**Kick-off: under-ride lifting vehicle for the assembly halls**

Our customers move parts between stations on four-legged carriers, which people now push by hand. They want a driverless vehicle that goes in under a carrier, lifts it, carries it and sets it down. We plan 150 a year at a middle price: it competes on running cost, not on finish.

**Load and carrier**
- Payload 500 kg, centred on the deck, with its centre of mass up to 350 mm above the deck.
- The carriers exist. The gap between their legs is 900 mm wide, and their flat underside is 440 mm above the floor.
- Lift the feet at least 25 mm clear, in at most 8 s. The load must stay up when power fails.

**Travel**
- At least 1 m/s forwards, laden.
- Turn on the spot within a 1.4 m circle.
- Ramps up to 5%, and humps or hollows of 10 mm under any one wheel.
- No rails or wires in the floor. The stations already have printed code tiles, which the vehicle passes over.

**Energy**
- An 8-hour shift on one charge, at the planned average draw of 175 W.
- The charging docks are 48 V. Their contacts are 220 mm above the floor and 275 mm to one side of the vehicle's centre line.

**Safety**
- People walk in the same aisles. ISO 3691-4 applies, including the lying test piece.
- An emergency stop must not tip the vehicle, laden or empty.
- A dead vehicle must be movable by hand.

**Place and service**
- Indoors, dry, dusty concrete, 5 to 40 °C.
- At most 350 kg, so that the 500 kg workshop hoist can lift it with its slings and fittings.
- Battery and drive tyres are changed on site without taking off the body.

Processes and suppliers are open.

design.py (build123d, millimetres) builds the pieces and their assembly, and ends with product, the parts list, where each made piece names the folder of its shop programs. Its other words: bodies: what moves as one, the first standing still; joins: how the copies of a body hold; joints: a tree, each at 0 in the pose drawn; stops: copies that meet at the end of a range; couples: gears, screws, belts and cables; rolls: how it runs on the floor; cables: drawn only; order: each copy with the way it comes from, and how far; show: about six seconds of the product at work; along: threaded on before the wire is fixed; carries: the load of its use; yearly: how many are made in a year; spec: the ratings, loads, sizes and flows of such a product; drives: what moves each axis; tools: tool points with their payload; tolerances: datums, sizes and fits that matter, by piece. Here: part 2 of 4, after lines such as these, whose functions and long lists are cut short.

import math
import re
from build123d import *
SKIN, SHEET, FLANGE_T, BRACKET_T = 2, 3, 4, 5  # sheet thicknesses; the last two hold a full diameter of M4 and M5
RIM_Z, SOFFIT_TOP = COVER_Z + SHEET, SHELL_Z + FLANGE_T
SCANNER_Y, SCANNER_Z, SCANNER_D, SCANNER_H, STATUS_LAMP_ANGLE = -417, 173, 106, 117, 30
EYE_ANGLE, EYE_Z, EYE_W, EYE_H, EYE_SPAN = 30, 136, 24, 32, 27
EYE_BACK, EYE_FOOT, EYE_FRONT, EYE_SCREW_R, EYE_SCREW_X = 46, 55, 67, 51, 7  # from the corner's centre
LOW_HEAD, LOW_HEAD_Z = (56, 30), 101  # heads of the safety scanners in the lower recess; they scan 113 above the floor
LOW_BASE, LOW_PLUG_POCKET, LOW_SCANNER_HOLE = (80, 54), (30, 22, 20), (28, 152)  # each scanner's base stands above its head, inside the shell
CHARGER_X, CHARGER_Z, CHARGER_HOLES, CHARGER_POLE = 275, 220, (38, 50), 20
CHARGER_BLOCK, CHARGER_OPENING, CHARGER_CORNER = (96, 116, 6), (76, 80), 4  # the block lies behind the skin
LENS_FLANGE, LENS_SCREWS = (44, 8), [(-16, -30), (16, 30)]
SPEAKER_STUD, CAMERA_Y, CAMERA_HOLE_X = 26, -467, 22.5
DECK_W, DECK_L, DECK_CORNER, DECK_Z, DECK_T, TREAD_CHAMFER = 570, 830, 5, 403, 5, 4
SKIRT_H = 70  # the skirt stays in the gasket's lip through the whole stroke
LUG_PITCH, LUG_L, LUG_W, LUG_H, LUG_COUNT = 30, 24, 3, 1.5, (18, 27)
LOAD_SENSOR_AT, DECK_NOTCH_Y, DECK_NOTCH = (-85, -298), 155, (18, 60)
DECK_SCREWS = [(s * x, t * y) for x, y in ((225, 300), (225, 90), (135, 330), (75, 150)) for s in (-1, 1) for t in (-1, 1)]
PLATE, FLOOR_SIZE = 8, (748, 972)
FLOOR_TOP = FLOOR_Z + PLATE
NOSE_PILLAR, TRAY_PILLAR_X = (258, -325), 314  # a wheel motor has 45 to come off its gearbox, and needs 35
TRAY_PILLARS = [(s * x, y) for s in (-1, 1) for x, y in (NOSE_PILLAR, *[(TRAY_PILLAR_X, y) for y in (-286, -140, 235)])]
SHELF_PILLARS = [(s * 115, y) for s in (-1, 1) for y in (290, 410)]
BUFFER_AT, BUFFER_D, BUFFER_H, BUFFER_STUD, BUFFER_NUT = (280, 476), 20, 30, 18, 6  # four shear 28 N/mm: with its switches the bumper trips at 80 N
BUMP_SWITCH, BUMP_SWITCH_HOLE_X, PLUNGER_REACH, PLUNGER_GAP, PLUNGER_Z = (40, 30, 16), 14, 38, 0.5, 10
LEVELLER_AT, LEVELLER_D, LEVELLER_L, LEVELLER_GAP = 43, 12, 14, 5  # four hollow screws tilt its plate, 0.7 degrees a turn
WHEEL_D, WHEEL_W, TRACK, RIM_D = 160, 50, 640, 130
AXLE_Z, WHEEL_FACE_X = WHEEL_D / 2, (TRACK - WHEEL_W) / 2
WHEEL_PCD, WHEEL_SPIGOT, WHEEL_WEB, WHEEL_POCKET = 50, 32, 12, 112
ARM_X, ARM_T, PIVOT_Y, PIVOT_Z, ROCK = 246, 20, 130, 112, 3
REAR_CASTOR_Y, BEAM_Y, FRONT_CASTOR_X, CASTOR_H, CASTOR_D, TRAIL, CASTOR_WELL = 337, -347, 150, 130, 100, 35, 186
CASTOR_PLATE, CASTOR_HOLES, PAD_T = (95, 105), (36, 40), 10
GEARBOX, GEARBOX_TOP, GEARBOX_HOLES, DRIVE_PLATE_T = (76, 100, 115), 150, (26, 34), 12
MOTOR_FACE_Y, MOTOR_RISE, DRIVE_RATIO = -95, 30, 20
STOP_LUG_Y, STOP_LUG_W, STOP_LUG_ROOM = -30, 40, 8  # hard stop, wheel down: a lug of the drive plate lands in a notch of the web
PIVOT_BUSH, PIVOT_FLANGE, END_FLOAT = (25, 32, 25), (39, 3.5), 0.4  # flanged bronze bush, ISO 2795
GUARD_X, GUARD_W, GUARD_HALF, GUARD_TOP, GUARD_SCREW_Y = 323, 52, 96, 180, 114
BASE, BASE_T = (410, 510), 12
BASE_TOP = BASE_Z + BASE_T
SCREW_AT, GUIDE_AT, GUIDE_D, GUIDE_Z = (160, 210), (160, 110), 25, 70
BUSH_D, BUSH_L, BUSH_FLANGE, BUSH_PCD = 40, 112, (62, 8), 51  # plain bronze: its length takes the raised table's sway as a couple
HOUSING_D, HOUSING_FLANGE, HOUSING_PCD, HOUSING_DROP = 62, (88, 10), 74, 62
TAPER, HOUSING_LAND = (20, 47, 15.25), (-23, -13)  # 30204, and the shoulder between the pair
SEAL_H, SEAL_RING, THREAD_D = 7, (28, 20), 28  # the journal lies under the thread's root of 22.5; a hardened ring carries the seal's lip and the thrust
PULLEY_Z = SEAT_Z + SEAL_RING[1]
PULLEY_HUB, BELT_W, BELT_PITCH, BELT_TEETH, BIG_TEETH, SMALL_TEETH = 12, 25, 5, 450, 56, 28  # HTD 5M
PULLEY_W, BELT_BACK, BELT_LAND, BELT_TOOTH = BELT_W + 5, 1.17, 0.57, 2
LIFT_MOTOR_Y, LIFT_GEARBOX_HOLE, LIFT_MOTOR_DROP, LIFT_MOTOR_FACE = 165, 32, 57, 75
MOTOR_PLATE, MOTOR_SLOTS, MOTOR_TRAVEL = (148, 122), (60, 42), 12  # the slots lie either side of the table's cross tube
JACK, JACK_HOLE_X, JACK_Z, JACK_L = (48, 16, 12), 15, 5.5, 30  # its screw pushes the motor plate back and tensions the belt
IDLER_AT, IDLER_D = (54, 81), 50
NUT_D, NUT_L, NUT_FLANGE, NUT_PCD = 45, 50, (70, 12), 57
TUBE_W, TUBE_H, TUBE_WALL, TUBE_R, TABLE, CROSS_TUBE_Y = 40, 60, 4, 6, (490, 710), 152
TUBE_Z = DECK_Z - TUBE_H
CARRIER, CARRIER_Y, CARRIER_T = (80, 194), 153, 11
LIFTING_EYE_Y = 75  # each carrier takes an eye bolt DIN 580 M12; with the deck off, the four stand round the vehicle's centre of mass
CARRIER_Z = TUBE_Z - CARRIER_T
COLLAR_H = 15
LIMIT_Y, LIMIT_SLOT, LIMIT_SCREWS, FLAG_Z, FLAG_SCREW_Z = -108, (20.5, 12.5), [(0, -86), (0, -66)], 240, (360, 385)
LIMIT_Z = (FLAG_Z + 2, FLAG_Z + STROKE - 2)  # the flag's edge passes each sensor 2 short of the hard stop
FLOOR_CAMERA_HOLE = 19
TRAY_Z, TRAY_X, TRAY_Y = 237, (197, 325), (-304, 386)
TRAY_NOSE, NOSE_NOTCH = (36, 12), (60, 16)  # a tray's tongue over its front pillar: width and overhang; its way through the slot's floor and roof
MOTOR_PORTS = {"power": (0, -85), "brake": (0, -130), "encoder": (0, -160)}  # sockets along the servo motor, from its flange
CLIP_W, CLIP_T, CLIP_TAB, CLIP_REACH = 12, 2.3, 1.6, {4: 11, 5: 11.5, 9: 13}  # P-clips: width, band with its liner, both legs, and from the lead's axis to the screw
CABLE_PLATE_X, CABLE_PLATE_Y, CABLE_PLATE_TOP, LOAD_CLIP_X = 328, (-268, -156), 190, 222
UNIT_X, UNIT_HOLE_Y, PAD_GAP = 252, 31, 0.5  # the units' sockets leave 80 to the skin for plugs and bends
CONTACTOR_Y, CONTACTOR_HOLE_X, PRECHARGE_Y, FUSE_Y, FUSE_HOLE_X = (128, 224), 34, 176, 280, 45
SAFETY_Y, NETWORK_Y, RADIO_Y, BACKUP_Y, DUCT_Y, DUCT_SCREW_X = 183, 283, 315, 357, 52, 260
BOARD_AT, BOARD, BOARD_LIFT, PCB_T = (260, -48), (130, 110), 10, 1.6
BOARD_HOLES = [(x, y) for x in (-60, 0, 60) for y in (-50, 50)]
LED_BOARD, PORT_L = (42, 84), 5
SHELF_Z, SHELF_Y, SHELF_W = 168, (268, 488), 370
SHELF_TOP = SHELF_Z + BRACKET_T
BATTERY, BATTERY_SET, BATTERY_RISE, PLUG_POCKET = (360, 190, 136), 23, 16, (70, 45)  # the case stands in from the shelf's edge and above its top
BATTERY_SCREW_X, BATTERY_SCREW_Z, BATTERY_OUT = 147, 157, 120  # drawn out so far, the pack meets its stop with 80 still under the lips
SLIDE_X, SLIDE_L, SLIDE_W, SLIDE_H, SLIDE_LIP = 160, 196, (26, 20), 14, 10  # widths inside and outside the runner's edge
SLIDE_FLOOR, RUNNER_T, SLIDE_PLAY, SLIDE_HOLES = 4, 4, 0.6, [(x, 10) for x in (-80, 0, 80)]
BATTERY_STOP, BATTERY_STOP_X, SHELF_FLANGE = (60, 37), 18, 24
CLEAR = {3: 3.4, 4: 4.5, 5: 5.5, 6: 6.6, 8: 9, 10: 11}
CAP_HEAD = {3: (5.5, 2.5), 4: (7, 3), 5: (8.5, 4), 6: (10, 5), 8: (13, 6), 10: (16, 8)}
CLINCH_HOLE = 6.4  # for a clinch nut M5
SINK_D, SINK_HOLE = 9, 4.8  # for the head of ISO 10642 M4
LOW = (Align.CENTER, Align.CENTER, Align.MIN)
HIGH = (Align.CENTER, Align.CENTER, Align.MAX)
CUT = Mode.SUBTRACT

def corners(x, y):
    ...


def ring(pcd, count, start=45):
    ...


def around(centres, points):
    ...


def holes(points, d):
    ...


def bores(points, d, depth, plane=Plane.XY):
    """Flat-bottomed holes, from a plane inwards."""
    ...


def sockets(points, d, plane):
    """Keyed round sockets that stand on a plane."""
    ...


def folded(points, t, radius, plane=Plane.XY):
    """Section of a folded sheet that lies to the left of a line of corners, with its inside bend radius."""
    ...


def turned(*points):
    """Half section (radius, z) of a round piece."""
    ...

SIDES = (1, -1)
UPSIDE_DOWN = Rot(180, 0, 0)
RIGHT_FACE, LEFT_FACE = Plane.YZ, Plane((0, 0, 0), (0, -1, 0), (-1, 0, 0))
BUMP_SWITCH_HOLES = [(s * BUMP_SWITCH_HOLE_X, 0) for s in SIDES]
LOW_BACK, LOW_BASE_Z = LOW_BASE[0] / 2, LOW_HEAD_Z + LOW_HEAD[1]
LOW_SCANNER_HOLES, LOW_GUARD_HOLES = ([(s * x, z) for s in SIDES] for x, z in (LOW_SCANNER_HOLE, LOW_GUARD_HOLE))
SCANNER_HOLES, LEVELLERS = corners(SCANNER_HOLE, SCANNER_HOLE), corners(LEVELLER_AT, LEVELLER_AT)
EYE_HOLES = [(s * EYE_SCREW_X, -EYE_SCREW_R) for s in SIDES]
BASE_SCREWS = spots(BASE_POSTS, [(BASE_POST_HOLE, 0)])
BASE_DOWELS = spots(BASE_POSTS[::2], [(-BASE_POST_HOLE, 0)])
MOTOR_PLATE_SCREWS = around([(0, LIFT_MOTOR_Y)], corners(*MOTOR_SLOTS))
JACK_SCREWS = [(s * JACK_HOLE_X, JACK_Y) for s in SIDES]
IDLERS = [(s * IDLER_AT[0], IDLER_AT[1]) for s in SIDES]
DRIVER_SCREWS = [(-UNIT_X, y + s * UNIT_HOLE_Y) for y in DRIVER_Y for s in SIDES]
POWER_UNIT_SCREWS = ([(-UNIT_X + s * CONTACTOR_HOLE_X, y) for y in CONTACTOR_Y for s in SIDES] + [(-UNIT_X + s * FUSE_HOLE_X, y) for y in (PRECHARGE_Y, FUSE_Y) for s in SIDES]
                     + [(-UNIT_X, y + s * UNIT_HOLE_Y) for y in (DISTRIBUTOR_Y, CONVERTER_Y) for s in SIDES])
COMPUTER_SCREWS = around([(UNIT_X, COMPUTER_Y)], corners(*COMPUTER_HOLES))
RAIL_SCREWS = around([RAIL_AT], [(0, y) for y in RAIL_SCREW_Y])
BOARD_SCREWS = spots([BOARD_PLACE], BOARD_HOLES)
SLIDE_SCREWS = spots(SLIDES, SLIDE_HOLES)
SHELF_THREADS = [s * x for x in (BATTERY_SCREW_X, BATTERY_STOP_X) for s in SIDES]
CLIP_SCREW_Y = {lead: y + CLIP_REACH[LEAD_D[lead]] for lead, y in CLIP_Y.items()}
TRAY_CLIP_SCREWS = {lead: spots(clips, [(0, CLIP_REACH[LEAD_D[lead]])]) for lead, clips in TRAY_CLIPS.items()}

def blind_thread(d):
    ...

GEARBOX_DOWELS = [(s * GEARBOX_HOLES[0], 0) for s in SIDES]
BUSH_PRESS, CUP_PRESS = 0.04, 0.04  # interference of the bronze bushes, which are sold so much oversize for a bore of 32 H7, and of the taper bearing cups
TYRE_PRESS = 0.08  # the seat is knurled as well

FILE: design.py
def make_wheel_hub():
    rim, pocket, bore = (RIM_D + TYRE_PRESS) / 2, WHEEL_POCKET / 2, WHEEL_SPIGOT / 2
    with BuildPart() as hub:
        revolve(turned((bore + 1, 0), (rim - 1, 0), (rim, 1), (rim, WHEEL_W - 1), (rim - 1, WHEEL_W), (pocket + 1, WHEEL_W), (pocket, WHEEL_W - 1), (pocket, WHEEL_WEB),
                       (bore, WHEEL_WEB), (bore, 1)), Axis.Z)
        bores(ring(WHEEL_PCD, 6, 0), CLEAR[8], WHEEL_WEB, Plane.XY.offset(WHEEL_WEB))
    return hub.part


def make_wheel_guard():
    top = GUARD_TOP - FLOOR_TOP
    rear = [(GUARD_SCREW_Y + 9, 0), (GUARD_HALF, 0), (GUARD_HALF, top - 50), (GUARD_HALF - 50, top)]
    with BuildPart() as guard:
        extrude(folded([(-y, z) for y, z in rear] + rear[::-1], SKIN, SKIN, Plane.YZ), GUARD_W / 2, dir=(1, 0, 0), both=True)
        bores([(0, s * GUARD_SCREW_Y) for s in SIDES], CLEAR[6], SKIN, Plane.XY.offset(SKIN))
    return guard.part


# ================================================================ lift
def make_lift_base():
    with BuildPart() as base:
        with BuildSketch():
            RectangleRounded(*BASE, 10)
            with Locations((0, LIFT_MOTOR_Y)):  # the gearbox slides in this opening
                RectangleRounded(96, 108, 5, mode=CUT)
            with Locations((-80, -10), (80, -10)):
                RectangleRounded(60, 130, 15, mode=CUT)
            with Locations((0, -175)):
                RectangleRounded(170, 70, 15, mode=CUT)
            with Locations(*[(s * BASE[0] / 2, STOP_LUG_Y) for s in SIDES]):  # room for the rockers' stop lugs
                RectangleRounded(34, STOP_LUG_W + 2 * STOP_LUG_ROOM, 5, mode=CUT)
            holes(corners(*SCREW_AT), HOUSING_D)
            holes(corners(*GUIDE_AT), BUSH_D)
            holes(around(corners(*SCREW_AT), ring(HOUSING_PCD, 4)) + JACK_SCREWS, 6)
            holes(around(corners(*GUIDE_AT), ring(BUSH_PCD, 4)) + LIMIT_SCREWS, 5)
            holes(MOTOR_PLATE_SCREWS + BASE_DOWELS, 8)
            holes(IDLERS, 10)
            holes(BASE_SCREWS, CLEAR[10])
            holes(corners(FLOOR_CAMERA_HOLE, FLOOR_CAMERA_HOLE), CLEAR[4])
        extrude(amount=BASE_T)
    return base.part


def make_motor_plate():
    with BuildPart() as plate:
        with BuildSketch():
            RectangleRounded(*MOTOR_PLATE, 6)
            Circle(30.2, mode=CUT)
            holes(corners(LIFT_GEARBOX_HOLE, LIFT_GEARBOX_HOLE), CLEAR[6])
            with Locations(*corners(*MOTOR_SLOTS)):
                SlotCenterToCenter(MOTOR_TRAVEL, CLEAR[8], rotation=90, mode=CUT)
        extrude(amount=PLATE)
    return plate.part


def make_jack_block():
    with BuildPart() as block:
        Box(*JACK, align=LOW)
        bores([(s * JACK_HOLE_X, 0) for s in SIDES], CLEAR[6], JACK[2], Plane.XY.offset(JACK[2]))
        bores([(0, JACK_Z)], 6, JACK[1], Plane.XZ.offset(JACK[1] / 2))
    return block.part


HOUSING_PLAY = 0.04


def make_screw_housing():
    """z = 0 lies on the lift base."""
    body, seat, (flange, top), (low, high) = (HOUSING_D - HOUSING_PLAY) / 2, (TAPER[1] - CUP_PRESS) / 2, (HOUSING_FLANGE[0] / 2, HOUSING_FLANGE[1]), HOUSING_LAND
    with BuildPart() as housing:
        revolve(turned((seat + 0.5, -HOUSING_DROP), (body - 1, -HOUSING_DROP), (body, 1 - HOUSING_DROP), (body, 0), (flange, 0), (flange, top - 0.5), (flange - 0.5, top),
                       (seat + 0.5, top), (seat, top - 0.5), (seat, high), (seat - 3, high), (seat - 3, low), (seat, low), (seat, 0.5 - HOUSING_DROP)), Axis.Z)
        bores(ring(HOUSING_PCD, 4), CLEAR[6], top, Plane.XY.offset(top))
    return housing.part


GUIDE_L = CARRIER_Z - GUIDE_Z


def make_guide_shaft():
    with BuildPart() as shaft:
        Cylinder(GUIDE_D / 2, GUIDE_L, align=LOW)
        chamfer(shaft.edges().filter_by(GeomType.CIRCLE), 1)
        with Locations((0, 0, GUIDE_L)):
            add(blind_thread(10), mode=CUT)
    return shaft.part


def tube(length, mitred):
    """A box section along x, its underside on z = 0; a mitred one is longest on its -y side."""
    with BuildPart() as section:
        with BuildSketch(Plane.YZ):
            with Locations((0, TUBE_H / 2)):
                RectangleRounded(TUBE_W, TUBE_H, TUBE_R)
                RectangleRounded(TUBE_W - 2 * TUBE_WALL, TUBE_H - 2 * TUBE_WALL, TUBE_R - TUBE_WALL, mode=CUT)
        extrude(amount=length / 2, both=True)
        for s in SIDES if mitred else ():
            split(bisect_by=Plane((s * (length - TUBE_W) / 2, 0, 0), z_dir=(-s, -1, 0)))
    return section.part


SIDE_TUBE_X, END_TUBE_Y, CROSS_TUBE_L = (TABLE[0] - TUBE_W) / 2, (TABLE[1] - TUBE_W) / 2, TABLE[0] - 2 * TUBE_W
SIDE_TUBE_HOLES = [(y, 0) for x, y in DECK_SCREWS if x == SIDE_TUBE_X]
END_TUBE_HOLES = [(x, y + END_TUBE_Y) for x, y in DECK_SCREWS if abs(y + END_TUBE_Y) < TUBE_W / 2]
CROSS_TUBE_HOLES = [(x, y - CROSS_TUBE_Y) for x, y in DECK_SCREWS if abs(y - CROSS_TUBE_Y) < TUBE_W / 2]


def make_side_tube():
    with BuildPart() as side:
        add(tube(TABLE[1], True))
        bores(SIDE_TUBE_HOLES, 4, TUBE_WALL, Plane.XY.offset(TUBE_H))
    return side.part


def make_end_tube():
    with BuildPart() as end:
        add(tube(TABLE[0], True))
        bores(END_TUBE_HOLES, 4, TUBE_WALL, Plane.XY.offset(TUBE_H))
    return end.part


def make_cross_tube():
    with BuildPart() as cross:
        add(tube(CROSS_TUBE_L, False))
        bores(CROSS_TUBE_HOLES, 4, TUBE_WALL, Plane.XY.offset(TUBE_H))
        bores([(0, z - TUBE_Z) for z in FLAG_SCREW_Z], 4, TUBE_WALL, Plane.XZ.offset(TUBE_W / 2))
    return cross.part


def make_carrier():
    """Joins a lift nut and a guide shaft to the table; the wide holes let the nut find its screw."""
    with BuildPart() as carrier:
        with BuildSketch():
            RectangleRounded(*CARRIER, 8)
            holes([(0, SCREW_AT[1] - CARRIER_Y)], THREAD_D + 4)
            holes(around([(0, SCREW_AT[1] - CARRIER_Y)], ring(NUT_PCD, 4)), 7.5)
            holes([(0, GUIDE_AT[1] - CARRIER_Y)], 12)
            holes([(0, LIFTING_EYE_Y - CARRIER_Y)], 12)
        extrude(amount=CARRIER_T)
    return carrier.part


def make_limit_flag():
    with BuildPart() as flag:
        with BuildSketch():
            with Locations((0, FLAG_Z)):
                RectangleRounded(30, DECK_Z - 8 - FLAG_Z, 3, align=(Align.CENTER, Align.MIN))
            holes([(0, z) for z in FLAG_SCREW_Z], CLEAR[5])
        extrude(amount=BRACKET_T)
    return flag.part


def make_limit_bracket():
    with BuildPart() as bracket:
        extrude(folded([(LIMIT_Y, LIMIT_Z[1] + 20 - BASE_TOP), (LIMIT_Y, 0), (LIMIT_SCREWS[1][1] + 10, 0)], BRACKET_T, BRACKET_T, Plane.YZ), 20, dir=(1, 0, 0), both=True)
        bores(LIMIT_SCREWS, CLEAR[5], BRACKET_T, Plane.XY.offset(BRACKET_T))
        with BuildSketch(Plane.XZ.offset(-LIMIT_Y)):  # each sensor is set by 4 up or down
            with Locations(*[(0, z - BASE_TOP) for z in LIMIT_Z]):
                SlotOverall(*LIMIT_SLOT, rotation=90)
        extrude(amount=-BRACKET_T, mode=CUT)
    return bracket.part


def make_deck_plate():
    with BuildPart() as deck:
        with BuildSketch():
            RectangleRounded(DECK_W, DECK_L, DECK_CORNER)
            holes(DECK_SCREWS, CLEAR[5])
            holes([LOAD_SENSOR_AT], 18)  # M18 x 1
        extrude(amount=DECK_T)
    return deck.part


def make_deck_skirt():
    """Half of the band that hangs from the deck's edge."""
    x, y = DECK_W / 2, DECK_L / 2
    with BuildPart() as skirt:
        extrude(folded([(-x, 0), (-x, -y), (x, -y), (x, 0)], SKIN, DECK_CORNER - SKIN), SKIRT_H, dir=(0, 0, 1))
    return skirt.part


NOTCH_AT, SENSOR_HOLE = ((DECK_W - DECK_NOTCH[0]) / 2, DECK_NOTCH_Y), 24


def lug_places():
    """x, y and angle of each lug of the chequer pattern; none stands by a screw, the sensor or the notch."""
    grid = [((i - (LUG_COUNT[0] - 1) / 2) * LUG_PITCH, (j - (LUG_COUNT[1] - 1) / 2) * LUG_PITCH, 45 if (i + j) % 2 else -45) for j in range(LUG_COUNT[1]) for i in range(LUG_COUNT[0])]
    return [(x, y, a) for x, y, a in grid if (x, y) not in DECK_SCREWS and math.dist((x, y), LOAD_SENSOR_AT) > LUG_PITCH
            and not (x > NOTCH_AT[0] - LUG_PITCH and abs(y - NOTCH_AT[1]) < DECK_NOTCH[1] * 0.75)]


def make_tread_plate():
    """Each lug is an emboss: the underside has the same shape as the top."""
    with BuildPart() as lug:
        with BuildSketch():
            Rectangle(LUG_L + 2 * LUG_H, LUG_W + 2 * LUG_H)
        extrude(amount=LUG_H, taper=45)
    root, *skin = lug.faces().sort_by(Axis.Z)
    with BuildPart() as blank:
        with BuildSketch() as outline:
            Rectangle(DECK_W, DECK_L)
            chamfer(outline.vertices(), TREAD_CHAMFER)
            with Locations(NOTCH_AT):
                Rectangle(*DECK_NOTCH, mode=CUT)
            holes([LOAD_SENSOR_AT], SENSOR_HOLE)
        extrude(amount=SHEET)
        with Locations(*[(x, y, SHEET) for x, y in DECK_SCREWS]):
            CounterSinkHole(SINK_HOLE / 2, SINK_D / 2, SHEET, 90)
    under, *faces, top = blank.faces().sort_by(Axis.Z)
    for flat, z in ((under, 0), (top, SHEET)):
        places = [Location((x, y, z), a) for x, y, a in lug_places()]
        faces.append(Face(flat.outer_wire(), [*flat.inner_wires(), *[root.outer_wire().moved(place) for place in places]]))
        faces += [face.moved(place) for place in places for face in skin]
    return Part([Solid(Shell(faces))])


# ================================================================ trays and boards
def tray(side, tapped):
    """A mounting plate above a drive; it spreads the heat of what stands on it."""
    with BuildPart() as plate:
        with BuildSketch():
            with Locations((side * sum(TRAY_X) / 2, sum(TRAY_Y) / 2)):
                RectangleRounded(TRAY_X[1] - TRAY_X[0], TRAY_Y[1] - TRAY_Y[0], 5)
            with Locations((side * NOSE_PILLAR[0], NOSE_PILLAR[1] - TRAY_NOSE[1])):
                RectangleRounded(TRAY_NOSE[0], 2 * TRAY_NOSE[0], 5, align=(Align.CENTER, Align.MIN))
            holes([p for p in TRAY_PILLARS if p[0] * side > 0], 7.5)
            for d, points in tapped.items():
                holes(points, d)
        extrude(amount=PLATE)
    return plate.part


def make_power_tray():
    return tray(-1, {4: DRIVER_SCREWS + POWER_UNIT_SCREWS + [(-DUCT_SCREW_X, DUCT_Y)], 5: TRAY_CLIP_SCREWS["encoder"]})


def make_control_tray():
    return tray(1, {4: COMPUTER_SCREWS + RAIL_SCREWS + [(DUCT_SCREW_X, DUCT_Y)], 3: BOARD_SCREWS, 5: [(LOAD_CLIP_X, CLIP_SCREW_Y["load"]), *TRAY_CLIP_SCREWS["brake"]]})


def make_battery_shelf():
    (front, rear), t = SHELF_Y, BRACKET_T
    with BuildPart() as shelf:
        extrude(folded([(front, 30), (front, 0), (rear - t, 0), (rear - t, -SHELF_FLANGE)], t, t, Plane.YZ), SHELF_W / 2, dir=(1, 0, 0), both=True)
        bores(SHELF_PILLARS, 7.5, t, Plane.XY.offset(t))
        bores(SLIDE_SCREWS, 4, t, Plane.XY.offset(t))
        bores([(x, BATTERY_SCREW_Z - SHELF_Z) for x in SHELF_THREADS], 5, t, Plane.XZ.offset(t - rear))
    return shelf.part


SLIDE_SLOT_TOP = SLIDE_FLOOR + RUNNER_T + SLIDE_PLAY
SLIDE_SECTION = [(-SLIDE_W[0], 0), (SLIDE_W[1], 0), (SLIDE_W[1], SLIDE_H), (-SLIDE_LIP, SLIDE_H), (-SLIDE_LIP, SLIDE_SLOT_TOP), (0, SLIDE_SLOT_TOP), (0, SLIDE_FLOOR), (-SLIDE_W[0], SLIDE_FLOOR)]


def make_battery_slide():
    """Lies along x, y outwards. The pack's runner slides on its floor, and its lip keeps the pack from tipping."""
    with BuildPart() as slide:
        with BuildSketch(Plane.YZ):
            Polygon(*SLIDE_SECTION, align=None)
        extrude(amount=SLIDE_L / 2, both=True)
        with Locations(*[(x, y, SLIDE_H) for x, y in SLIDE_HOLES]):
            CounterSinkHole(SINK_HOLE / 2, SINK_D / 2, SLIDE_H, 90)
    return slide.part


def make_battery_stop():
    """Meets the cleat under the pack; its screws can be reached with the pack drawn out. y = 0 is the shelf's top."""
    with BuildPart() as stop:
        with BuildSketch():
            with Locations((0, -SHELF_FLANGE)):
                RectangleRounded(*BATTERY_STOP, 3, align=(Align.CENTER, Align.MIN))
            holes([(s * BATTERY_STOP_X, BATTERY_SCREW_Z - SHELF_TOP) for s in SIDES], CLEAR[5])
        extrude(amount=BRACKET_T)
    return stop.part


def make_interface_board():
    with BuildPart() as board:
        with BuildSketch():
            Rectangle(*BOARD)
            holes(BOARD_HOLES, 3.2)
        extrude(amount=PCB_T)
    return board.part


def make_led_board():
    with BuildPart() as board:
        with BuildSketch():
            Rectangle(*LED_BOARD)
            holes(LENS_SCREWS, 3.2)
        extrude(amount=PCB_T)
    return board.part


# ================================================================ standard parts
def make_cap_screw(d, length):
    head, key = CAP_HEAD[d]
    with BuildPart() as screw:
        revolve(turned((0, -length), (0.39 * d, -length), (d / 2, 0.11 * d - length), (d / 2, 0), (head / 2, 0), (head / 2, 0.9 * d), (head / 2 - 0.1 * d, d), (0, d)), Axis.Z)
        with BuildSketch(Plane.XY.offset(d)):
            RegularPolygon(key / 2, 6, major_radius=False)
        extrude(amount=-0.55 * d, mode=CUT)
    return screw.part


def make_button_screw(d, length):
    head, high, key = {4: (7.6, 2.2, 2.5), 5: (9.5, 2.75, 3), 6: (10.5, 3.3, 4)}[d]
    with BuildPart() as screw:
        revolve(turned((0, -length), (0.39 * d, -length), (d / 2, 0.11 * d - length), (d / 2, 0), (head / 2, 0), (head / 2, 0.15 * high), (0.45 * head, 0.4 * high), (0.23 * head, high), (0, high)), Axis.Z)
        with BuildSketch(Plane.XY.offset(high)):
            RegularPolygon(key / 2, 6, major_radius=False)
        extrude(amount=-0.6 * high, mode=CUT)
    return screw.part


def make_sunk_screw(length):
    with BuildPart() as screw:  # ISO 10642 M4
        revolve(turned((0, -length), (1.55, -length), (2, 0.5 - length), (2, -2.48), (4.48, 0), (0, 0)), Axis.Z)
        with BuildSketch():
            RegularPolygon(1.25, 6, major_radius=False)
        extrude(amount=-1.5, mode=CUT)
    return screw.part


def make_set_screw(length):
    with BuildPart() as screw:  # ISO 4026 M6
        revolve(turned((0, -length), (2.4, -length), (3, 0.6 - length), (3, 0), (0, 0)), Axis.Z)
        with BuildSketch():
            RegularPolygon(1.5, 6, major_radius=False)
        extrude(amount=-3.5, mode=CUT)
    return screw.part


def make_dowel():
    with BuildPart() as dowel:  # ISO 2338 8x20
        Cylinder(4, 20, align=LOW)
        chamfer(dowel.edges().filter_by(GeomType.CIRCLE), 0.8)
    return dowel.part


def make_nut(thread, flats, high):
    with BuildPart() as nut:
        with BuildSketch():
            RegularPolygon(flats / 2, 6, major_radius=False)
            Circle(thread / 2, mode=CUT)
        extrude(amount=high)
    return nut.part


def make_lock_nut():
    with BuildPart() as nut:  # ISO 10511 M4
        add(make_nut(4, 7, 3.2))
        revolve(turned((2, 3.2), (3.3, 3.2), (2.8, 5), (2, 5)), Axis.Z)
    return nut.part


def make_clinch_nut():
    with BuildPart() as nut:  # M5; z = 0 lies on the sheet
        revolve(turned((2.5, -0.9), (CLINCH_HOLE / 2, -0.9), (CLINCH_HOLE / 2, 0), (4.35, 0), (4.35, 2), (2.5, 2)), Axis.Z)
    return nut.part


def make_levelling_screw():
    """Turned by a key in its bore; a cap screw through it then clamps it to the bracket."""
    with BuildPart() as screw:
        with BuildSketch():
            Circle(LEVELLER_D / 2)
            RegularPolygon(3, 6, major_radius=False, mode=CUT)
        extrude(amount=LEVELLER_L)
        chamfer(screw.edges().filter_by(GeomType.CIRCLE), 0.6)
    return screw.part


def make_ring(bore, outside, width):
    with BuildPart() as ring_:
        revolve(turned((bore / 2, 0), (outside / 2, 0), (outside / 2, width), (bore / 2, width)), Axis.Z)
    return ring_.part


def make_flanged_bush():
    """z = 0 is the flange's seat; the bore is drawn as it is once the bush is pressed in."""
    (bore, seat, length), (flange, t) = PIVOT_BUSH, PIVOT_FLANGE
    outside = seat + BUSH_PRESS
    with BuildPart() as bush:
        revolve(turned((bore / 2, t - length), (outside / 2 - 0.5, t - length), (outside / 2, t - length + 0.5), (outside / 2, 0), (flange / 2, 0), (flange / 2, t - 0.5), (flange / 2 - 0.5, t),
                       (bore / 2 + 0.5, t), (bore / 2, t - 0.5)), Axis.Z)
    return bush.part


def make_weld_stud():
    with BuildPart() as stud:  # ISO 13918 PT M4x16
        revolve(turned((0, 0), (2.75, 0), (2.75, 1), (2, 1), (2, 16), (0, 16)), Axis.Z)
    return stud.part


def make_standoff(thread, flats, length, stud):
    with BuildPart() as standoff:
        with BuildSketch():
            RegularPolygon(flats / 2, 6, major_radius=False)
        extrude(amount=length)
        Cylinder(thread / 2, stud, align=HIGH)
        bores([(0, 0)], thread, stud, Plane.XY.offset(length))
    return standoff.part


def make_grommet():
    with BuildPart() as grommet:  # for a 12 hole in 2 mm sheet
        revolve(turned((4, -3), (6, -3), (7.2, -1), (6, -1), (6, 1), (7.2, 1), (6, 3), (4, 3)), Axis.Z)
    return grommet.part


def make_cable_clip(d):
    """P-clip round a lead that runs along x; its tab lies on z = 0."""
    reach = CLIP_REACH[d]
    with BuildPart() as clip:
        with BuildSketch(Plane.YZ):
            Rectangle(reach + 6, CLIP_TAB, align=(Align.MIN, Align.MIN))
            with Locations((0, d / 2 + CLIP_T)):
                Circle(d / 2 + CLIP_T - 0.05)
                Circle(d / 2 + 0.1, mode=CUT)
        extrude(amount=CLIP_W / 2, both=True)
        bores([(0, reach)], 5.3, CLIP_TAB, Plane.XY.offset(CLIP_TAB))
    return clip.part


def make_rubber_buffer():
    with BuildPart() as buffer:
        Cylinder(BUFFER_D / 2, BUFFER_H, align=LOW)
        Cylinder(3, BUFFER_H + BUFFER_STUD, align=LOW)
        bores([(0, 0)], 6, BUFFER_NUT, Plane.XY.rotated((180, 0, 0)))
    return buffer.part


def make_key(width, high, length):
    with BuildPart() as key:  # DIN 6885 A, lying along z, its underside on x = 0
        with BuildSketch(Plane.YZ):
            SlotOverall(length, width, rotation=90)
        extrude(amount=high)
    return key.part


# ================================================================ drive units
MOTOR_SQUARE, MOTOR_HOLE, MOTOR_FLANGE, MOTOR_PILOT, MOTOR_SHAFT = 80, 90 / 2 / math.sqrt(2), 10, (70, 3), (19, 35)  # 80 frame, 750 W
STATOR_END, BRAKE_END, ENCODER_END, ROTOR = -112, -150, -175, (42, -22, -92)
MOTOR_FACE = Plane.XZ.offset(MOTOR_SQUARE / 2)


def motor_case(start, end, socket):
    with BuildPart() as case:
        with BuildSketch(Plane.XY.offset(start)):
            Rectangle(MOTOR_SQUARE, MOTOR_SQUARE)
            with Locations(*corners(MOTOR_SQUARE / 2, MOTOR_SQUARE / 2)):  # ways for the flange screws
                RectangleRounded(30, 30, 6, mode=CUT)
        extrude(amount=end - start)
        sockets([MOTOR_PORTS[socket]], 16, MOTOR_FACE)
    return case.part

def make_motor_stator():
    with BuildPart() as stator:
        add(motor_case(-MOTOR_FLANGE, STATOR_END, "power"))
        with BuildSketch():
            RectangleRounded(MOTOR_SQUARE, MOTOR_SQUARE, 5)
            holes(corners(MOTOR_HOLE, MOTOR_HOLE), CLEAR[6])
        extrude(amount=-MOTOR_FLANGE)
        Cylinder(MOTOR_PILOT[0] / 2 - 0.02, MOTOR_PILOT[1], align=LOW)
        bores([(0, 0)], 20.06, MOTOR_PILOT[1] - STATOR_END, Plane.XY.offset(MOTOR_PILOT[1]))
        bores([(0, 0)], ROTOR[0] + 1, ROTOR[1] - ROTOR[2] + 0.4, Plane.XY.offset(ROTOR[1] + 0.2))
    return stator.part


def make_motor_brake():
    with BuildPart() as brake:
        add(motor_case(STATOR_END, BRAKE_END, "brake"))
        bores([(0, 0)], 12.4, STATOR_END - BRAKE_END, Plane.XY.offset(STATOR_END))
        bores([(0, 0)], 58, 5, Plane.XY.offset(STATOR_END - 5.5))
    return brake.part


def make_motor_encoder():
    with BuildPart() as encoder:
        add(motor_case(BRAKE_END, ENCODER_END, "encoder"))
        bores([(0, 0)], 40, 16, Plane.XY.offset(BRAKE_END))
    return encoder.part


def make_motor_rotor():
    """Shaft with its key, magnets, brake disc and encoder disc."""
    r, (magnets, front, back) = MOTOR_SHAFT[0] / 2, ROTOR
    with BuildPart() as rotor:
        revolve(turned((0, MOTOR_SHAFT[1]), (r, MOTOR_SHAFT[1]), (r, 3), (10, 3), (10, front), (magnets / 2, front), (magnets / 2, back), (10, back), (10, STATOR_END + 1), (6, STATOR_END + 1),
                       (6, STATOR_END - 6), (28, STATOR_END - 6), (28, STATOR_END - 10), (6, STATOR_END - 10), (6, BRAKE_END - 10), (18, BRAKE_END - 10), (18, BRAKE_END - 12), (0, BRAKE_END - 12)), Axis.Z)
        with Locations((r - 3.5, 0, 21)):
            add(make_key(6, 6, 22))
    return rotor.part


INPUT_D, INPUT_FROM, INPUT_TO, PINION_D, PINION_TO = 32, 5, 38, 18, 70  # along the motor's axis, from its flange


def make_gearbox_input():
    with BuildPart() as pinion:
        revolve(turned((MOTOR_SHAFT[0] / 2, INPUT_FROM), (INPUT_D / 2, INPUT_FROM), (INPUT_D / 2, INPUT_TO), (PINION_D / 2, INPUT_TO), (PINION_D / 2, PINION_TO), (0, PINION_TO),
                       (0, MOTOR_SHAFT[1]), (MOTOR_SHAFT[0] / 2, MOTOR_SHAFT[1])), Axis.Z)
        with Locations((0, 0, INPUT_FROM)):
            Box(MOTOR_SHAFT[0] / 2 + 2.8, 6, MOTOR_SHAFT[1] - INPUT_FROM, align=(Align.MIN, Align.CENTER, Align.MIN), mode=CUT)
            Box(INPUT_D, 1.5, 20, align=(Align.MAX, Align.CENTER, Align.MIN), mode=CUT)  # the clamp hub's slit and screw
            with Locations((-12.7, 0, 7)):
                Cylinder(2, 12, rotation=(90, 0, 0))
    return pinion.part


def motor_adapter(place, length):
    """The gearbox's motor flange with the room for its input; place is the motor's."""
    with Locations(place):
        Box(MOTOR_SQUARE - 4, MOTOR_SQUARE, length, align=LOW)
        for d, depth in ((MOTOR_PILOT[0], MOTOR_PILOT[1] + 1), (INPUT_D + 0.06, INPUT_TO + 0.2), (PINION_D + 1, PINION_TO + 1)):
            Cylinder(d / 2, depth, align=LOW, mode=CUT)
        with Locations(*corners(MOTOR_HOLE, MOTOR_HOLE)):
            Cylinder(3, 14, align=LOW, mode=CUT)


def wheel_output_section(play):
    """Half section of the wheel gearbox's output about its axis, z outwards from the arm's plane."""
    face = WHEEL_FACE_X - ARM_X
    return [(0, -32 - play), (20 + play, -32 - play), (20 + play, -22 - play), (38 + play, -22 - play), (38 + play, play - 10), (20 + play, play - 10), (20 + play, 28 - play),
            (34 + play, 28 - play), (34 + play, face), (WHEEL_SPIGOT / 2 - 0.02, face), (WHEEL_SPIGOT / 2 - 0.02, face + 7), (WHEEL_SPIGOT / 2 - 1, face + 8), (0, face + 8)]


DRIVE_MOTOR = Pos(0, MOTOR_FACE_Y, MOTOR_RISE) * Rot(-90, 0, 0)  # from the wheel's axis in the arm's plane
LIFT_MOTOR = Pos(0, LIFT_MOTOR_FACE, -LIFT_MOTOR_DROP) * Rot(90, 0, 0) * Rot(0, 0, -90)  # from the lift gearbox's face


def make_wheel_gearbox(side):
    top = GEARBOX_TOP - AXLE_Z
    with BuildPart() as case:
        with Locations((0, 0, top)):
            Box(*GEARBOX, align=HIGH)
        chamfer(case.edges().filter_by(Axis.X).group_by(Axis.Z)[0], 12)
        motor_adapter(DRIVE_MOTOR, -MOTOR_FACE_Y - GEARBOX[1] / 2)
        revolve(Rot(0, side * 90, 0) * turned(*wheel_output_section(0.05)), Axis.X, mode=CUT)
        bores(corners(*GEARBOX_HOLES), 10, 20, Plane.XY.offset(top))
        bores(GEARBOX_DOWELS, 8, 10, Plane.XY.offset(top))
    return case.part


def make_wheel_flange():
    with BuildPart() as output:
        revolve(turned(*wheel_output_section(0)), Axis.Z)
        bores(ring(WHEEL_PCD, 6, 0), 8, 16, Plane.XY.offset(WHEEL_FACE_X - ARM_X))
    return output.part


LIFT_SHAFT_D, LIFT_SHAFT_L, LIFT_GEARBOX, LIFT_KEY_Z = 20, 52, (90, 90, 97), 29


def lift_output_section(play):
    return [(0, -47 - play), (32 + play, -47 - play), (32 + play, play - 37), (15 + play, play - 37), (15 + play, 10), (LIFT_SHAFT_D / 2, 10), (LIFT_SHAFT_D / 2, LIFT_SHAFT_L - 1),
            (LIFT_SHAFT_D / 2 - 1, LIFT_SHAFT_L), (0, LIFT_SHAFT_L)]


def make_lift_gearbox():
    with BuildPart() as case:
        Box(*LIFT_GEARBOX, align=HIGH)
        chamfer(case.edges().filter_by(Axis.Z), 5)
        Cylinder(30, 5, align=LOW)
        motor_adapter(LIFT_MOTOR, LIFT_MOTOR_FACE - LIFT_GEARBOX[1] / 2)
        revolve(turned(*lift_output_section(0.05)), Axis.Z, mode=CUT)
        bores(corners(LIFT_GEARBOX_HOLE, LIFT_GEARBOX_HOLE), 6, 14)
    return case.part


def make_lift_output():
    with BuildPart() as output:
        revolve(turned(*lift_output_section(0)), Axis.Z)
        with Locations((LIFT_SHAFT_D / 2 - 3.5, 0, LIFT_KEY_Z)):
            add(make_key(6, 6, 36))
    return output.part


def make_tyre():
    with BuildPart() as tyre:
        add(make_ring(RIM_D, WHEEL_D, WHEEL_W))
        fillet(tyre.edges().filter_by(GeomType.CIRCLE).group_by(SortBy.RADIUS)[-1], 4)
    return tyre.part


# castors: z = 0 is the top of the plate, the wheel trails along +y
CASTOR_AXLE, CASTOR_W, CASTOR_PLATE_T = (TRAIL, CASTOR_D / 2 - CASTOR_H), 36, 6


def make_castor_plate():
    with BuildPart() as plate:
        with BuildSketch():
            RectangleRounded(*CASTOR_PLATE, 8)
            holes(corners(*CASTOR_HOLES), CLEAR[8])
        extrude(amount=-CASTOR_PLATE_T)
        revolve(turned((0, 0), (38, 0), (38, -14), (10, -14), (10, -21), (18, -21), (18, -24), (0, -24)), Axis.Z)
    return plate.part


def make_castor_fork():
    (y, z), inside = CASTOR_AXLE, CASTOR_W / 2 + 2
    with BuildPart() as fork:
        revolve(turned((10.05, -14.05), (38, -14.05), (38, -26), (19, -26), (19, -20.95), (10.05, -20.95)), Axis.Z)
        for s in SIDES:
            with BuildSketch(Plane.YZ.offset(s * inside)):
                Polygon((-26, -25), (28, -25), (y + 14, z - 4), (y + 7, z - 14), (y - 10, z - 12), align=None)
            extrude(amount=s * 5)
        with Locations((0, y, z)):
            Cylinder(6, 2 * inside + 16, rotation=(0, 90, 0))
            with Locations(*[(s * (inside - 0.9), 0, 0) for s in SIDES]):
                Cylinder(9, 1.8, rotation=(0, 90, 0))
    return fork.part


def make_castor_wheel():
    w = CASTOR_W / 2
    with BuildPart() as wheel:
        revolve(turned((6.03, -w), (16, -w), (18, -6), (36, -6), (38, -w), (CASTOR_D / 2, -w), (CASTOR_D / 2, w), (38, w), (36, 6), (18, 6), (16, w), (6.03, w)), Axis.Z)
        fillet(wheel.edges().filter_by(GeomType.CIRCLE).group_by(SortBy.RADIUS)[-1], 5)
    return wheel.part


# ================================================================ lift parts
LOCK_Z = BASE_TOP + HOUSING_LAND[0] - TAPER[2]  # the lock nut under the lower bearing
LOCK_NUT_H, SCREW_END = 9.6, LOCK_Z - 12
PULLEY_TOP, SCREW_TOP, KEY_Z, KEY_L = PULLEY_Z + PULLEY_W + PULLEY_HUB, DECK_Z - 7, PULLEY_Z + 24, 32
KEY_X = TAPER[0] / 2 - 3.5  # floor of the keyway


def make_lead_screw():
    """Tr 28 x 5 with one journal for pulley, seal ring, two bearings and lock nut; z as in the vehicle."""
    with BuildPart() as screw:
        revolve(turned((0, SCREW_END), (TAPER[0] / 2 - 1, SCREW_END), (TAPER[0] / 2, SCREW_END + 1), (TAPER[0] / 2, PULLEY_TOP),
                       (THREAD_D / 2, PULLEY_TOP), (THREAD_D / 2, SCREW_TOP - 2), (THREAD_D / 2 - 2, SCREW_TOP), (0, SCREW_TOP)), Axis.Z)
        with Locations((KEY_X, 0, KEY_Z)):
            add(make_key(6, 6, KEY_L), mode=CUT)
    return screw.part


def make_lift_nut():
    flange, high = NUT_FLANGE
    with BuildPart() as nut:
        revolve(turned((THREAD_D / 2 + 0.05, 0), (flange / 2, 0), (flange / 2, -high), (NUT_D / 2, -high), (NUT_D / 2, -NUT_L), (THREAD_D / 2 + 0.05, -NUT_L)), Axis.Z)
        bores(ring(NUT_PCD, 4), 6, high)
        with Locations(Pos(1 - flange / 2, 0, -high / 2) * Rot(0, -90, 0)):  # grease nipple, DIN 71412 A
            Cylinder(4, 4, align=LOW)
            Cylinder(2.5, 11, align=LOW)
    return nut.part


def make_taper_cup():
    with BuildPart() as cup:
        revolve(turned((18.2, 0), (TAPER[1] / 2 - 1, 0), (TAPER[1] / 2, 1), (TAPER[1] / 2, 12), (21, 12)), Axis.Z)
    return cup.part


def make_taper_cone():
    """Inner ring with its rollers and cage."""
    with BuildPart() as cone:
        revolve(turned((TAPER[0] / 2, 1.25), (14, 1.25), (14, 2.4), (18.72, 2.4), (20.96, 12), (17, 13), (17, TAPER[2]), (TAPER[0] / 2, TAPER[2])), Axis.Z)
    return cone.part


def make_shaft_seal():
    with BuildPart() as seal:
        revolve(turned((SEAL_RING[0] / 2, 1), (16.5, 1), (16.5, 5), (21.5, 5), (21.5, 0), (TAPER[1] / 2, 0), (TAPER[1] / 2, SEAL_H), (15.5, SEAL_H), (SEAL_RING[0] / 2, 2.5)), Axis.Z)
    return seal.part


def make_end_cap():
    with BuildPart() as cap:
        revolve(turned((0, 0), (TAPER[1] / 2, 0), (TAPER[1] / 2, SEAL_H), (21.5, SEAL_H), (21.5, 1.5), (0, 1.5)), Axis.Z)
    return cap.part


def make_bearing_nut():
    with BuildPart() as nut:  # GUK M20 x 1, with a nylon ring
        add(make_ring(TAPER[0], 32, LOCK_NUT_H))
        with PolarLocations(16, 4):
            Box(4, 4, 2 * LOCK_NUT_H, mode=CUT)
    return nut.part


def make_guide_bush():
    """z = 0 is the flange's seat."""
    with BuildPart() as bush:
        revolve(turned((GUIDE_D / 2 + 0.02, -BUSH_FLANGE[1]), (BUSH_FLANGE[0] / 2, -BUSH_FLANGE[1]), (BUSH_FLANGE[0] / 2, 0), (BUSH_D / 2, 0), (BUSH_D / 2, BUSH_L - BUSH_FLANGE[1] - 1),
                       (BUSH_D / 2 - 1, BUSH_L - BUSH_FLANGE[1]), (GUIDE_D / 2 + 0.02, BUSH_L - BUSH_FLANGE[1])), Axis.Z)
        with Locations(Pos(0, 0, -BUSH_FLANGE[1]) * UPSIDE_DOWN), Locations(*ring(BUSH_PCD, 4)):
            CounterBoreHole(CLEAR[5] / 2, 4.5, 5.1, BUSH_FLANGE[1])
    return bush.part


def make_clamp_collar():
    with BuildPart() as collar:
        add(make_ring(GUIDE_D, 45, COLLAR_H))
        Box(45, 1.6, COLLAR_H, align=(Align.MIN, Align.CENTER, Align.MIN), mode=CUT)
        with Locations((17, 0, COLLAR_H / 2)):  # its clamp screw
            Cylinder(3, 24, rotation=(90, 0, 0))
    return collar.part


def pitch_radius(teeth):
    return teeth * BELT_PITCH / (2 * math.pi)


def make_pulley(teeth, bore, key, keyway):
    """Flanged HTD pulley, the hub above the teeth; keyway, set screw and a tooth gap lie along +x."""
    tip = pitch_radius(teeth) - BELT_LAND
    with BuildPart() as pulley:
        revolve(turned((bore / 2, 0), (tip + 2.5, 0), (tip + 2.5, 1.5), (tip, 1.5), (tip, PULLEY_W - 1.5), (tip + 2.5, PULLEY_W - 1.5), (tip + 2.5, PULLEY_W), (bore / 2 + 11, PULLEY_W),
                       (bore / 2 + 11, PULLEY_W + PULLEY_HUB), (bore / 2, PULLEY_W + PULLEY_HUB)), Axis.Z)
        with BuildSketch(Plane.XY.offset(1.5)):
            with PolarLocations(tip, teeth):
                Polygon((0.3, 1.9), (-BELT_TOOTH - 0.2, 1.1), (-BELT_TOOTH - 0.2, -1.1), (0.3, -1.9), align=None)
        extrude(amount=PULLEY_W - 3, mode=CUT)
        Box(bore / 2 + keyway, key, PULLEY_W + PULLEY_HUB, align=(Align.MIN, Align.CENTER, Align.MIN), mode=CUT)
        bores([(0, PULLEY_W + PULLEY_HUB / 2)], 6, 11, RIGHT_FACE.offset(bore / 2 + 11))
    return pulley.part


def belt_runs():
    """Anticlockwise round the belt: each wheel with its pitch radius (negative on the belt's back), the heading that reaches it, its wrap and the run after it."""
    big, back = pitch_radius(BIG_TEETH), -IDLER_D / 2 - BELT_BACK
    screws = [(*p, big) for p in corners(*SCREW_AT)]
    wheels = [screws[0], (*IDLERS[0], back), (0, LIFT_MOTOR_Y, pitch_radius(SMALL_TEETH)), (*IDLERS[1], back), *screws[1:]]
    spans = [(math.dist(a[:2], b[:2]), math.atan2(b[1] - a[1], b[0] - a[0]), b[2] - a[2]) for a, b in zip(wheels, wheels[1:] + wheels[:1])]
    headings = [way - math.asin(step / far) for far, way, step in spans]
    return [(*w, headings[k - 1], (headings[k] - headings[k - 1]) * math.copysign(1, w[2]) % math.tau, math.sqrt(spans[k][0] ** 2 - spans[k][2] ** 2)) for k, w in enumerate(wheels)]


BELT_RUNS = belt_runs()
BELT_STARTS = [sum(abs(r) * wrap_ + run for _, _, r, _, wrap_, run in BELT_RUNS[:k]) for k in range(len(BELT_RUNS) + 1)]
BELT_STEP = BELT_STARTS[-1] / BELT_TEETH


def on_belt(s, out):
    """The point s along the pitch line and out from it towards the belt's back."""
    s %= BELT_STARTS[-1]
    start, (x, y, r, heading, wrap_, _) = [pair for pair in zip(BELT_STARTS, BELT_RUNS) if pair[0] <= s][-1]
    bent = min(s - start, abs(r) * wrap_)
    a, straight = heading + bent / r, s - start - bent
    return x + (r + out) * math.sin(a) + straight * math.cos(a), y - (r + out) * math.cos(a) + straight * math.sin(a)


def pulley_angle(k):
    """How the belt's k-th wheel stands so that a tooth lies in its gap."""
    _, _, r, heading, wrap_, _ = BELT_RUNS[k]
    tooth = round((BELT_STARTS[k] + r * wrap_ / 2) / BELT_STEP) * BELT_STEP
    return math.degrees(heading + (tooth - BELT_STARTS[k]) / r) - 90


def make_belt():
    flank = ((-1.5, 0), (-0.8, BELT_TOOTH), (0.8, BELT_TOOTH), (1.5, 0))
    teeth = Wire.make_polygon([on_belt(k * BELT_STEP + along, 0.06 - BELT_LAND + (depth == 0) * 0.02 - depth) for k in range(BELT_TEETH) for along, depth in flank])
    with BuildPart() as belt:
        with BuildLine() as back:
            for start, end, (_, _, r, _, wrap_, _) in zip(BELT_STARTS, BELT_STARTS[1:], BELT_RUNS):
                arc = [on_belt(start + abs(r) * wrap_ * f, BELT_BACK) for f in (0, 0.5, 1)]
                ThreePointArc(*arc)
                Line(arc[2], on_belt(end, BELT_BACK))
        extrude(Face(back.wire(), [teeth]), BELT_W, dir=(0, 0, 1))
    return belt.part


IDLER_Z = PULLEY_Z - BASE_TOP


def make_idler_stud():
    top = IDLER_Z + PULLEY_W
    with BuildPart() as stud:
        revolve(turned((0, -BASE_T), (4, -BASE_T), (5, 1 - BASE_T), (5, 0), (10, 0), (10, IDLER_Z - 0.3), (7.5, IDLER_Z - 0.3), (7.5, top + 0.3), (10, top + 0.3), (10, top + 7), (0, top + 7)), Axis.Z)
        with BuildSketch(Plane.XY.offset(top + 7)):
            RegularPolygon(4, 6, major_radius=False)
        extrude(amount=-6, mode=CUT)
    return stud.part


def make_proximity_switch(d, length):
    """Threaded barrel; its face is z = 0 and its socket at the far end."""
    with BuildPart() as switch:
        Cylinder(d / 2, length, align=HIGH)
        Cylinder(4.5, length + PORT_L, align=HIGH)
    return switch.part


# ================================================================ sensors and controls
SCANNER_BASE = 52
# faces that carry sockets
SCANNER_FACE, SCANNER_PORTS = Plane((0, SCANNER_D / 2, 0), (1, 0, 0), (0, 1, 0)), {"supply": (-12, -22), "network": (12, -22)}
LOW_SCANNER_FACE = Plane((0, LOW_BACK - LOW_PLUG_POCKET[1] / 2, LOW_BASE_Z + LOW_BASE[1] - LOW_PLUG_POCKET[2]))
EYE_TOP, STOP_FACE = Plane((0, -EYE_SCREW_R, EYE_Z + EYE_H - SOFFIT_TOP)), Plane((15, 0, -25), (0, 1, 0), (1, 0, 0))
SWITCH_SIDES = [Plane((s * BUMP_SWITCH[0] / 2, 11, 6), (0, -1, 0), (s, 0, 0)) for s in SIDES]
FLOOR_CAMERA_FACE = Plane((25, 0, -30), (0, 1, 0), (1, 0, 0))
DEPTH_CAMERA_FACE, ISOLATOR_FACE = Plane((40, 0, 0), (0, 1, 0), (0, 0, -1)), Plane((0, -28, -36), (1, 0, 0), (0, -1, 0))
ISOLATOR_PORTS = {"in": (15, 0), "out": (-15, 0)}
STOP_BACK, BUTTON_BACK, SPEAKER_BACK, AERIAL_STUD, CONTACT_STUD = 36, 32, 28, 12, 22
LIMIT_SENSOR_L, LOAD_SENSOR_L = 44, 48


def make_scanner_base():
    with BuildPart() as base:
        with BuildSketch() as outline:
            Rectangle(SCANNER_D, SCANNER_D)
            chamfer(outline.vertices(), 30)
        extrude(amount=SCANNER_BASE)
        bores(SCANNER_HOLES, 5, 9, Plane.XY.rotated((180, 0, 0)))
        sockets(SCANNER_PORTS.values(), 14, SCANNER_FACE)
    return base.part


def make_scanner_head():
    with BuildPart() as head:
        Cylinder(SCANNER_D / 2 - 2, SCANNER_H - SCANNER_BASE, align=LOW)
        fillet(head.edges().sort_by(Axis.Z)[-1], 3)
    return head.part


def make_scanner_lamp():
    with BuildPart() as lamp:
        Cylinder(5, 3, align=LOW)
        fillet(lamp.edges().sort_by(Axis.Z)[-1], 2)
    return lamp.part


def make_low_scanner():
    """Hangs head down and looks along -y; z as in the vehicle."""
    with BuildPart() as scanner:
        with BuildSketch(Plane.XY.offset(LOW_BASE_Z)):
            Circle(LOW_BACK)
            Rectangle(LOW_BASE[0], LOW_BACK, align=(Align.CENTER, Align.MIN))
        extrude(amount=LOW_BASE[1])
        with Locations((0, 0, LOW_HEAD_Z)):
            Cylinder(LOW_HEAD[0] / 2, LOW_HEAD[1], align=LOW)
        fillet(scanner.edges().sort_by(Axis.Z)[0], 3)
        with Locations(LOW_SCANNER_FACE):
            Box(*LOW_PLUG_POCKET, align=LOW, mode=CUT)
        sockets([(0, 0)], 14, LOW_SCANNER_FACE)
        bores([(x, -z) for x, z in LOW_SCANNER_HOLES], 4, 9, Plane((0, LOW_BACK, 0), (1, 0, 0), (0, 1, 0)))
    return scanner.part


def make_corner_sensor():
    """About the centre of the shell's corner, standing on the soffit."""
    rise = EYE_Z - SOFFIT_TOP
    with BuildPart() as sensor:
        with Locations((0, -EYE_BACK, rise)):
            Box(EYE_W, EYE_FRONT - EYE_BACK, EYE_H, align=(Align.CENTER, Align.MAX, Align.MIN))
            Box(EYE_W, EYE_FOOT - EYE_BACK, rise, align=(Align.CENTER, Align.MAX, Align.MAX))
        fillet(sensor.edges().filter_by(Axis.Z).group_by(Axis.Y)[0], 3)
        bores([(x, -y) for x, y in EYE_HOLES], 3, 8, Plane.XY.rotated((180, 0, 0)))
        sockets([(0, 0)], 8, EYE_TOP)
    return sensor.part


def make_bumper_switch():
    with BuildPart() as switch:
        Box(*BUMP_SWITCH, align=LOW)
        with Locations((0, -PLUNGER_REACH, PLUNGER_Z)):  # plunger
            Cylinder(4, PLUNGER_REACH, rotation=(-90, 0, 0), align=LOW)
        bores(BUMP_SWITCH_HOLES, 5, 10, Plane.XY.rotated((180, 0, 0)))
        for side in SWITCH_SIDES:
            sockets([(0, 0)], 8, side)
    return switch.part


def make_stop_body():
    with BuildPart() as body:
        revolve(turned((0, -13), (11, -13), (11, 0), (14.75, 0), (14.75, 11), (9, 11), (9, 20), (0, 20)), Axis.Z)
    return body.part


def make_stop_head():
    with BuildPart() as head:
        revolve(turned((0, 20), (20, 20), (20, 37), (0, 39)), Axis.Z)
        fillet(head.edges().filter_by(GeomType.CIRCLE).sort_by(Axis.Z)[-1], 4)
    return head.part


def make_contact_block():
    """Fixing ring and contacts; z = 0 lies on the back of the panel."""
    with BuildPart() as block:
        Cylinder(14.5, 14, align=HIGH)
        with Locations((0, 0, -14)):
            Box(30, 38, STOP_BACK - 14, align=HIGH)
        bores([(0, 0)], 22, 12)
        sockets([(0, 0)], 8, STOP_FACE)
    return block.part


def make_push_button():
    with BuildPart() as button:
        revolve(turned((0, -BUTTON_BACK), (10, -BUTTON_BACK), (10, -16), (11, -16), (11, 0), (13.5, 0), (13.5, 2), (12.5, 3), (9.5, 3), (9.5, 3.5), (0, 4)), Axis.Z)
    return button.part


def make_key_switch():
    with BuildPart() as switch:
        revolve(turned((0, -13), (11, -13), (11, 0), (14.75, 0), (14.75, 11), (9, 11), (9, 20), (0, 20)), Axis.Z)
        with Locations((0, 0, 20)):  # keyway
            Box(2, 8, 15, align=HIGH, mode=CUT)
    return switch.part


def make_isolator():
    with BuildPart() as knob:
        revolve(turned((0, -13), (11, -13), (11, 0), (22, 0), (22, 6), (0, 6)), Axis.Z)
        with Locations((0, 0, 6)):
            Box(10, 40, 12, align=LOW)
    return knob.part


def make_isolator_block():
    with BuildPart() as block:
        Box(56, 56, 48, align=HIGH)
        bores([(0, 0)], 22, 12)
        sockets(ISOLATOR_PORTS.values(), 14, ISOLATOR_FACE)
    return block.part


def make_aerial():
    with BuildPart() as aerial:
        revolve(turned((0, -AERIAL_STUD), (6, -AERIAL_STUD), (6, 0), (20, 0), (20, 4), (0, 4)), Axis.Z)
        fillet(aerial.edges().filter_by(GeomType.CIRCLE).sort_by(Axis.Z)[-1], 2)
    return aerial.part


def make_charging_block():
    with BuildPart() as block:
        with BuildSketch():
            RectangleRounded(*CHARGER_BLOCK[:2], 5)
            holes(corners(*CHARGER_HOLES), CLEAR[4])
        extrude(amount=CHARGER_BLOCK[2])
        with Locations(*[(s * CHARGER_POLE, 0) for s in SIDES]):
            Cylinder(8, 6, align=HIGH)
            Cylinder(4, 12, mode=CUT)
    return block.part


def make_charging_contact():
    with BuildPart() as contact:
        Box(24, 70, 4, align=LOW)
        chamfer(contact.edges().group_by(Axis.Z)[-1], 1.5)
        Cylinder(4, CONTACT_STUD, align=HIGH)
    return contact.part


def make_depth_camera():
    with BuildPart() as camera:
        with BuildSketch():
            SlotOverall(90, 25)
        extrude(amount=25)
        bores([(-25, 0), (0, 0), (25, 0)], 10, 1, Plane.XY.offset(25))
        bores([(s * CAMERA_HOLE_X, 0) for s in SIDES], 4, 8, Plane.XY.rotated((180, 0, 0)))
        sockets([(0, 0)], 7, DEPTH_CAMERA_FACE)
    return camera.part


def make_floor_camera():
    with BuildPart() as camera:
        Box(50, 50, 45, align=HIGH)
        Cylinder(18, 60, align=HIGH)
        bores(corners(FLOOR_CAMERA_HOLE, FLOOR_CAMERA_HOLE), 4, 10)
        sockets([(0, 0)], 12, FLOOR_CAMERA_FACE)
    return camera.part


def make_speaker():
    with BuildPart() as speaker:
        with BuildSketch():
            RectangleRounded(66, 66, 6)
        extrude(amount=10)
        revolve(turned((0, 10), (28, 10), (18, 18), (18, SPEAKER_BACK), (0, SPEAKER_BACK)), Axis.Z)
        revolve(turned((0, 0), (28, 0), (8, 8), (0, 6)), Axis.Z, mode=CUT)
        with Locations(UPSIDE_DOWN), Locations(*corners(SPEAKER_STUD, SPEAKER_STUD)):
            CounterBoreHole(CLEAR[4] / 2, 3, 1.5, 10)
    return speaker.part


# ================================================================ power and control units
def footed_box(foot, body, screws):
    """A cased unit on a mounting foot 3 thick."""
    with BuildPart() as unit:
        with BuildSketch():
            RectangleRounded(*foot, 3)
            holes(screws, CLEAR[4])
        extrude(amount=SHEET)
        Box(*body, align=LOW)
        chamfer(unit.edges().group_by(Axis.Z)[-1], 2)
    return unit.part


def port_grid(names, columns, lowest, pitch):
    """Named sockets in rows from the bottom up."""
    return {name: (columns[k % len(columns)], lowest + k // len(columns) * pitch) for k, name in enumerate(names.split())}


UNIT_FOOT, UNIT_BODY, UNIT_HOLES = (100, 72), (100, 50), [(0, s * UNIT_HOLE_Y) for s in SIDES]
UNIT_FACE, COMPUTER_FACE, RAIL_FACE = LEFT_FACE.offset(UNIT_BODY[0] / 2), RIGHT_FACE.offset(55), RIGHT_FACE.offset(40)
BATTERY_FACE, PRECHARGE_FACE = Plane((0, -BATTERY_SET - PLUG_POCKET[1], BATTERY_RISE), (-1, 0, 0), (0, 1, 0)), LEFT_FACE.offset(34)
CONTACTOR_H, STUD_D, STUD_H, COIL_FACE, FUSE_TOP = 55, 8, 18, LEFT_FACE.offset(24).shift_origin((-24, 0, 30)), Plane.XY.offset(30)
DRIVER_PORTS = port_grid("safety supply bus_in bus_on motor encoder", (-13, 13), 16, 26)
DISTRIBUTOR_PORTS = port_grid("converter driver3 minus driver2 plus driver1", (-13, 13), 16, 26)
CONVERTER_PORTS = port_grid("minus out enable plus", (-13, 13), 16, 26)
CONTACTOR_STUDS, FUSE_PORTS, PRECHARGE_PORTS = {"out": -12, "in": 12}, port_grid("in main branch", (-25, 0, 25), 0, 0), port_grid("in out", (-7, 7), 15, 0)
COMPUTER_PORTS = port_grid("speaker bus network supply service depth_camera floor_camera board", (45, 15, -15, -45), 14, 26)
SAFETY_PORTS = port_grid("bumper3 bumper4 scanner1 scanner2 scanner3 bumper1 bumper2 supply service limit reset stop1 stop2 network brakes driver1 driver2 driver3 coil1 coil2 scanner4",
                         range(-72, 73, 24), 18, 26)
NETWORK_PORTS, RADIO_PORTS = port_grid("scanner supply radio computer safety", (0,), 16, 16), port_grid("supply aerial1 network aerial2", (0,), 16, 16)
BACKUP_PORTS = {"lead": (0, 20)}
BATTERY_PORTS = {"plus": (145, 25), "minus": (145, 65), "bus": (145, 105), "charge_plus": (-145, 105), "charge_minus": (-145, 25)}


def socketed_unit(high, ports):
    with BuildPart() as unit:
        add(footed_box(UNIT_FOOT, (*UNIT_BODY, high), UNIT_HOLES))
        sockets(ports.values(), 12, UNIT_FACE)
    return unit.part


def make_servo_driver():
    return socketed_unit(84, DRIVER_PORTS)


def make_distributor():
    return socketed_unit(84, DISTRIBUTOR_PORTS)


def make_thermal_pad():
    with BuildPart() as pad:
        with BuildSketch():
            RectangleRounded(*UNIT_FOOT, 3)
            holes(UNIT_HOLES, CLEAR[4])
        extrude(amount=PAD_GAP)
    return pad.part


def make_contactor():
    with BuildPart() as contactor:
        with BuildSketch():
            SlotOverall(2 * CONTACTOR_HOLE_X + 14, 20)
            holes([(s * CONTACTOR_HOLE_X, 0) for s in SIDES], CLEAR[4])
        extrude(amount=SHEET)
        Cylinder(25, CONTACTOR_H, align=LOW)
        with Locations(*[(0, y, CONTACTOR_H) for y in CONTACTOR_STUDS.values()]):
            Cylinder(STUD_D / 2, STUD_H, align=LOW)
        sockets([(0, 0)], 10, COIL_FACE)
    return contactor.part


def make_fuse_holder():
    with BuildPart() as holder:
        add(footed_box((2 * FUSE_HOLE_X + 14, 30), (76, 30, 30), [(s * FUSE_HOLE_X, 0) for s in SIDES]))
        sockets(FUSE_PORTS.values(), 12, FUSE_TOP)
    return holder.part


def make_precharge_resistor():
    with BuildPart() as resistor:
        add(footed_box((2 * FUSE_HOLE_X + 14, 30), (68, 30, 24), [(s * FUSE_HOLE_X, 0) for s in SIDES]))
        sockets(PRECHARGE_PORTS.values(), 6, PRECHARGE_FACE)
    return resistor.part
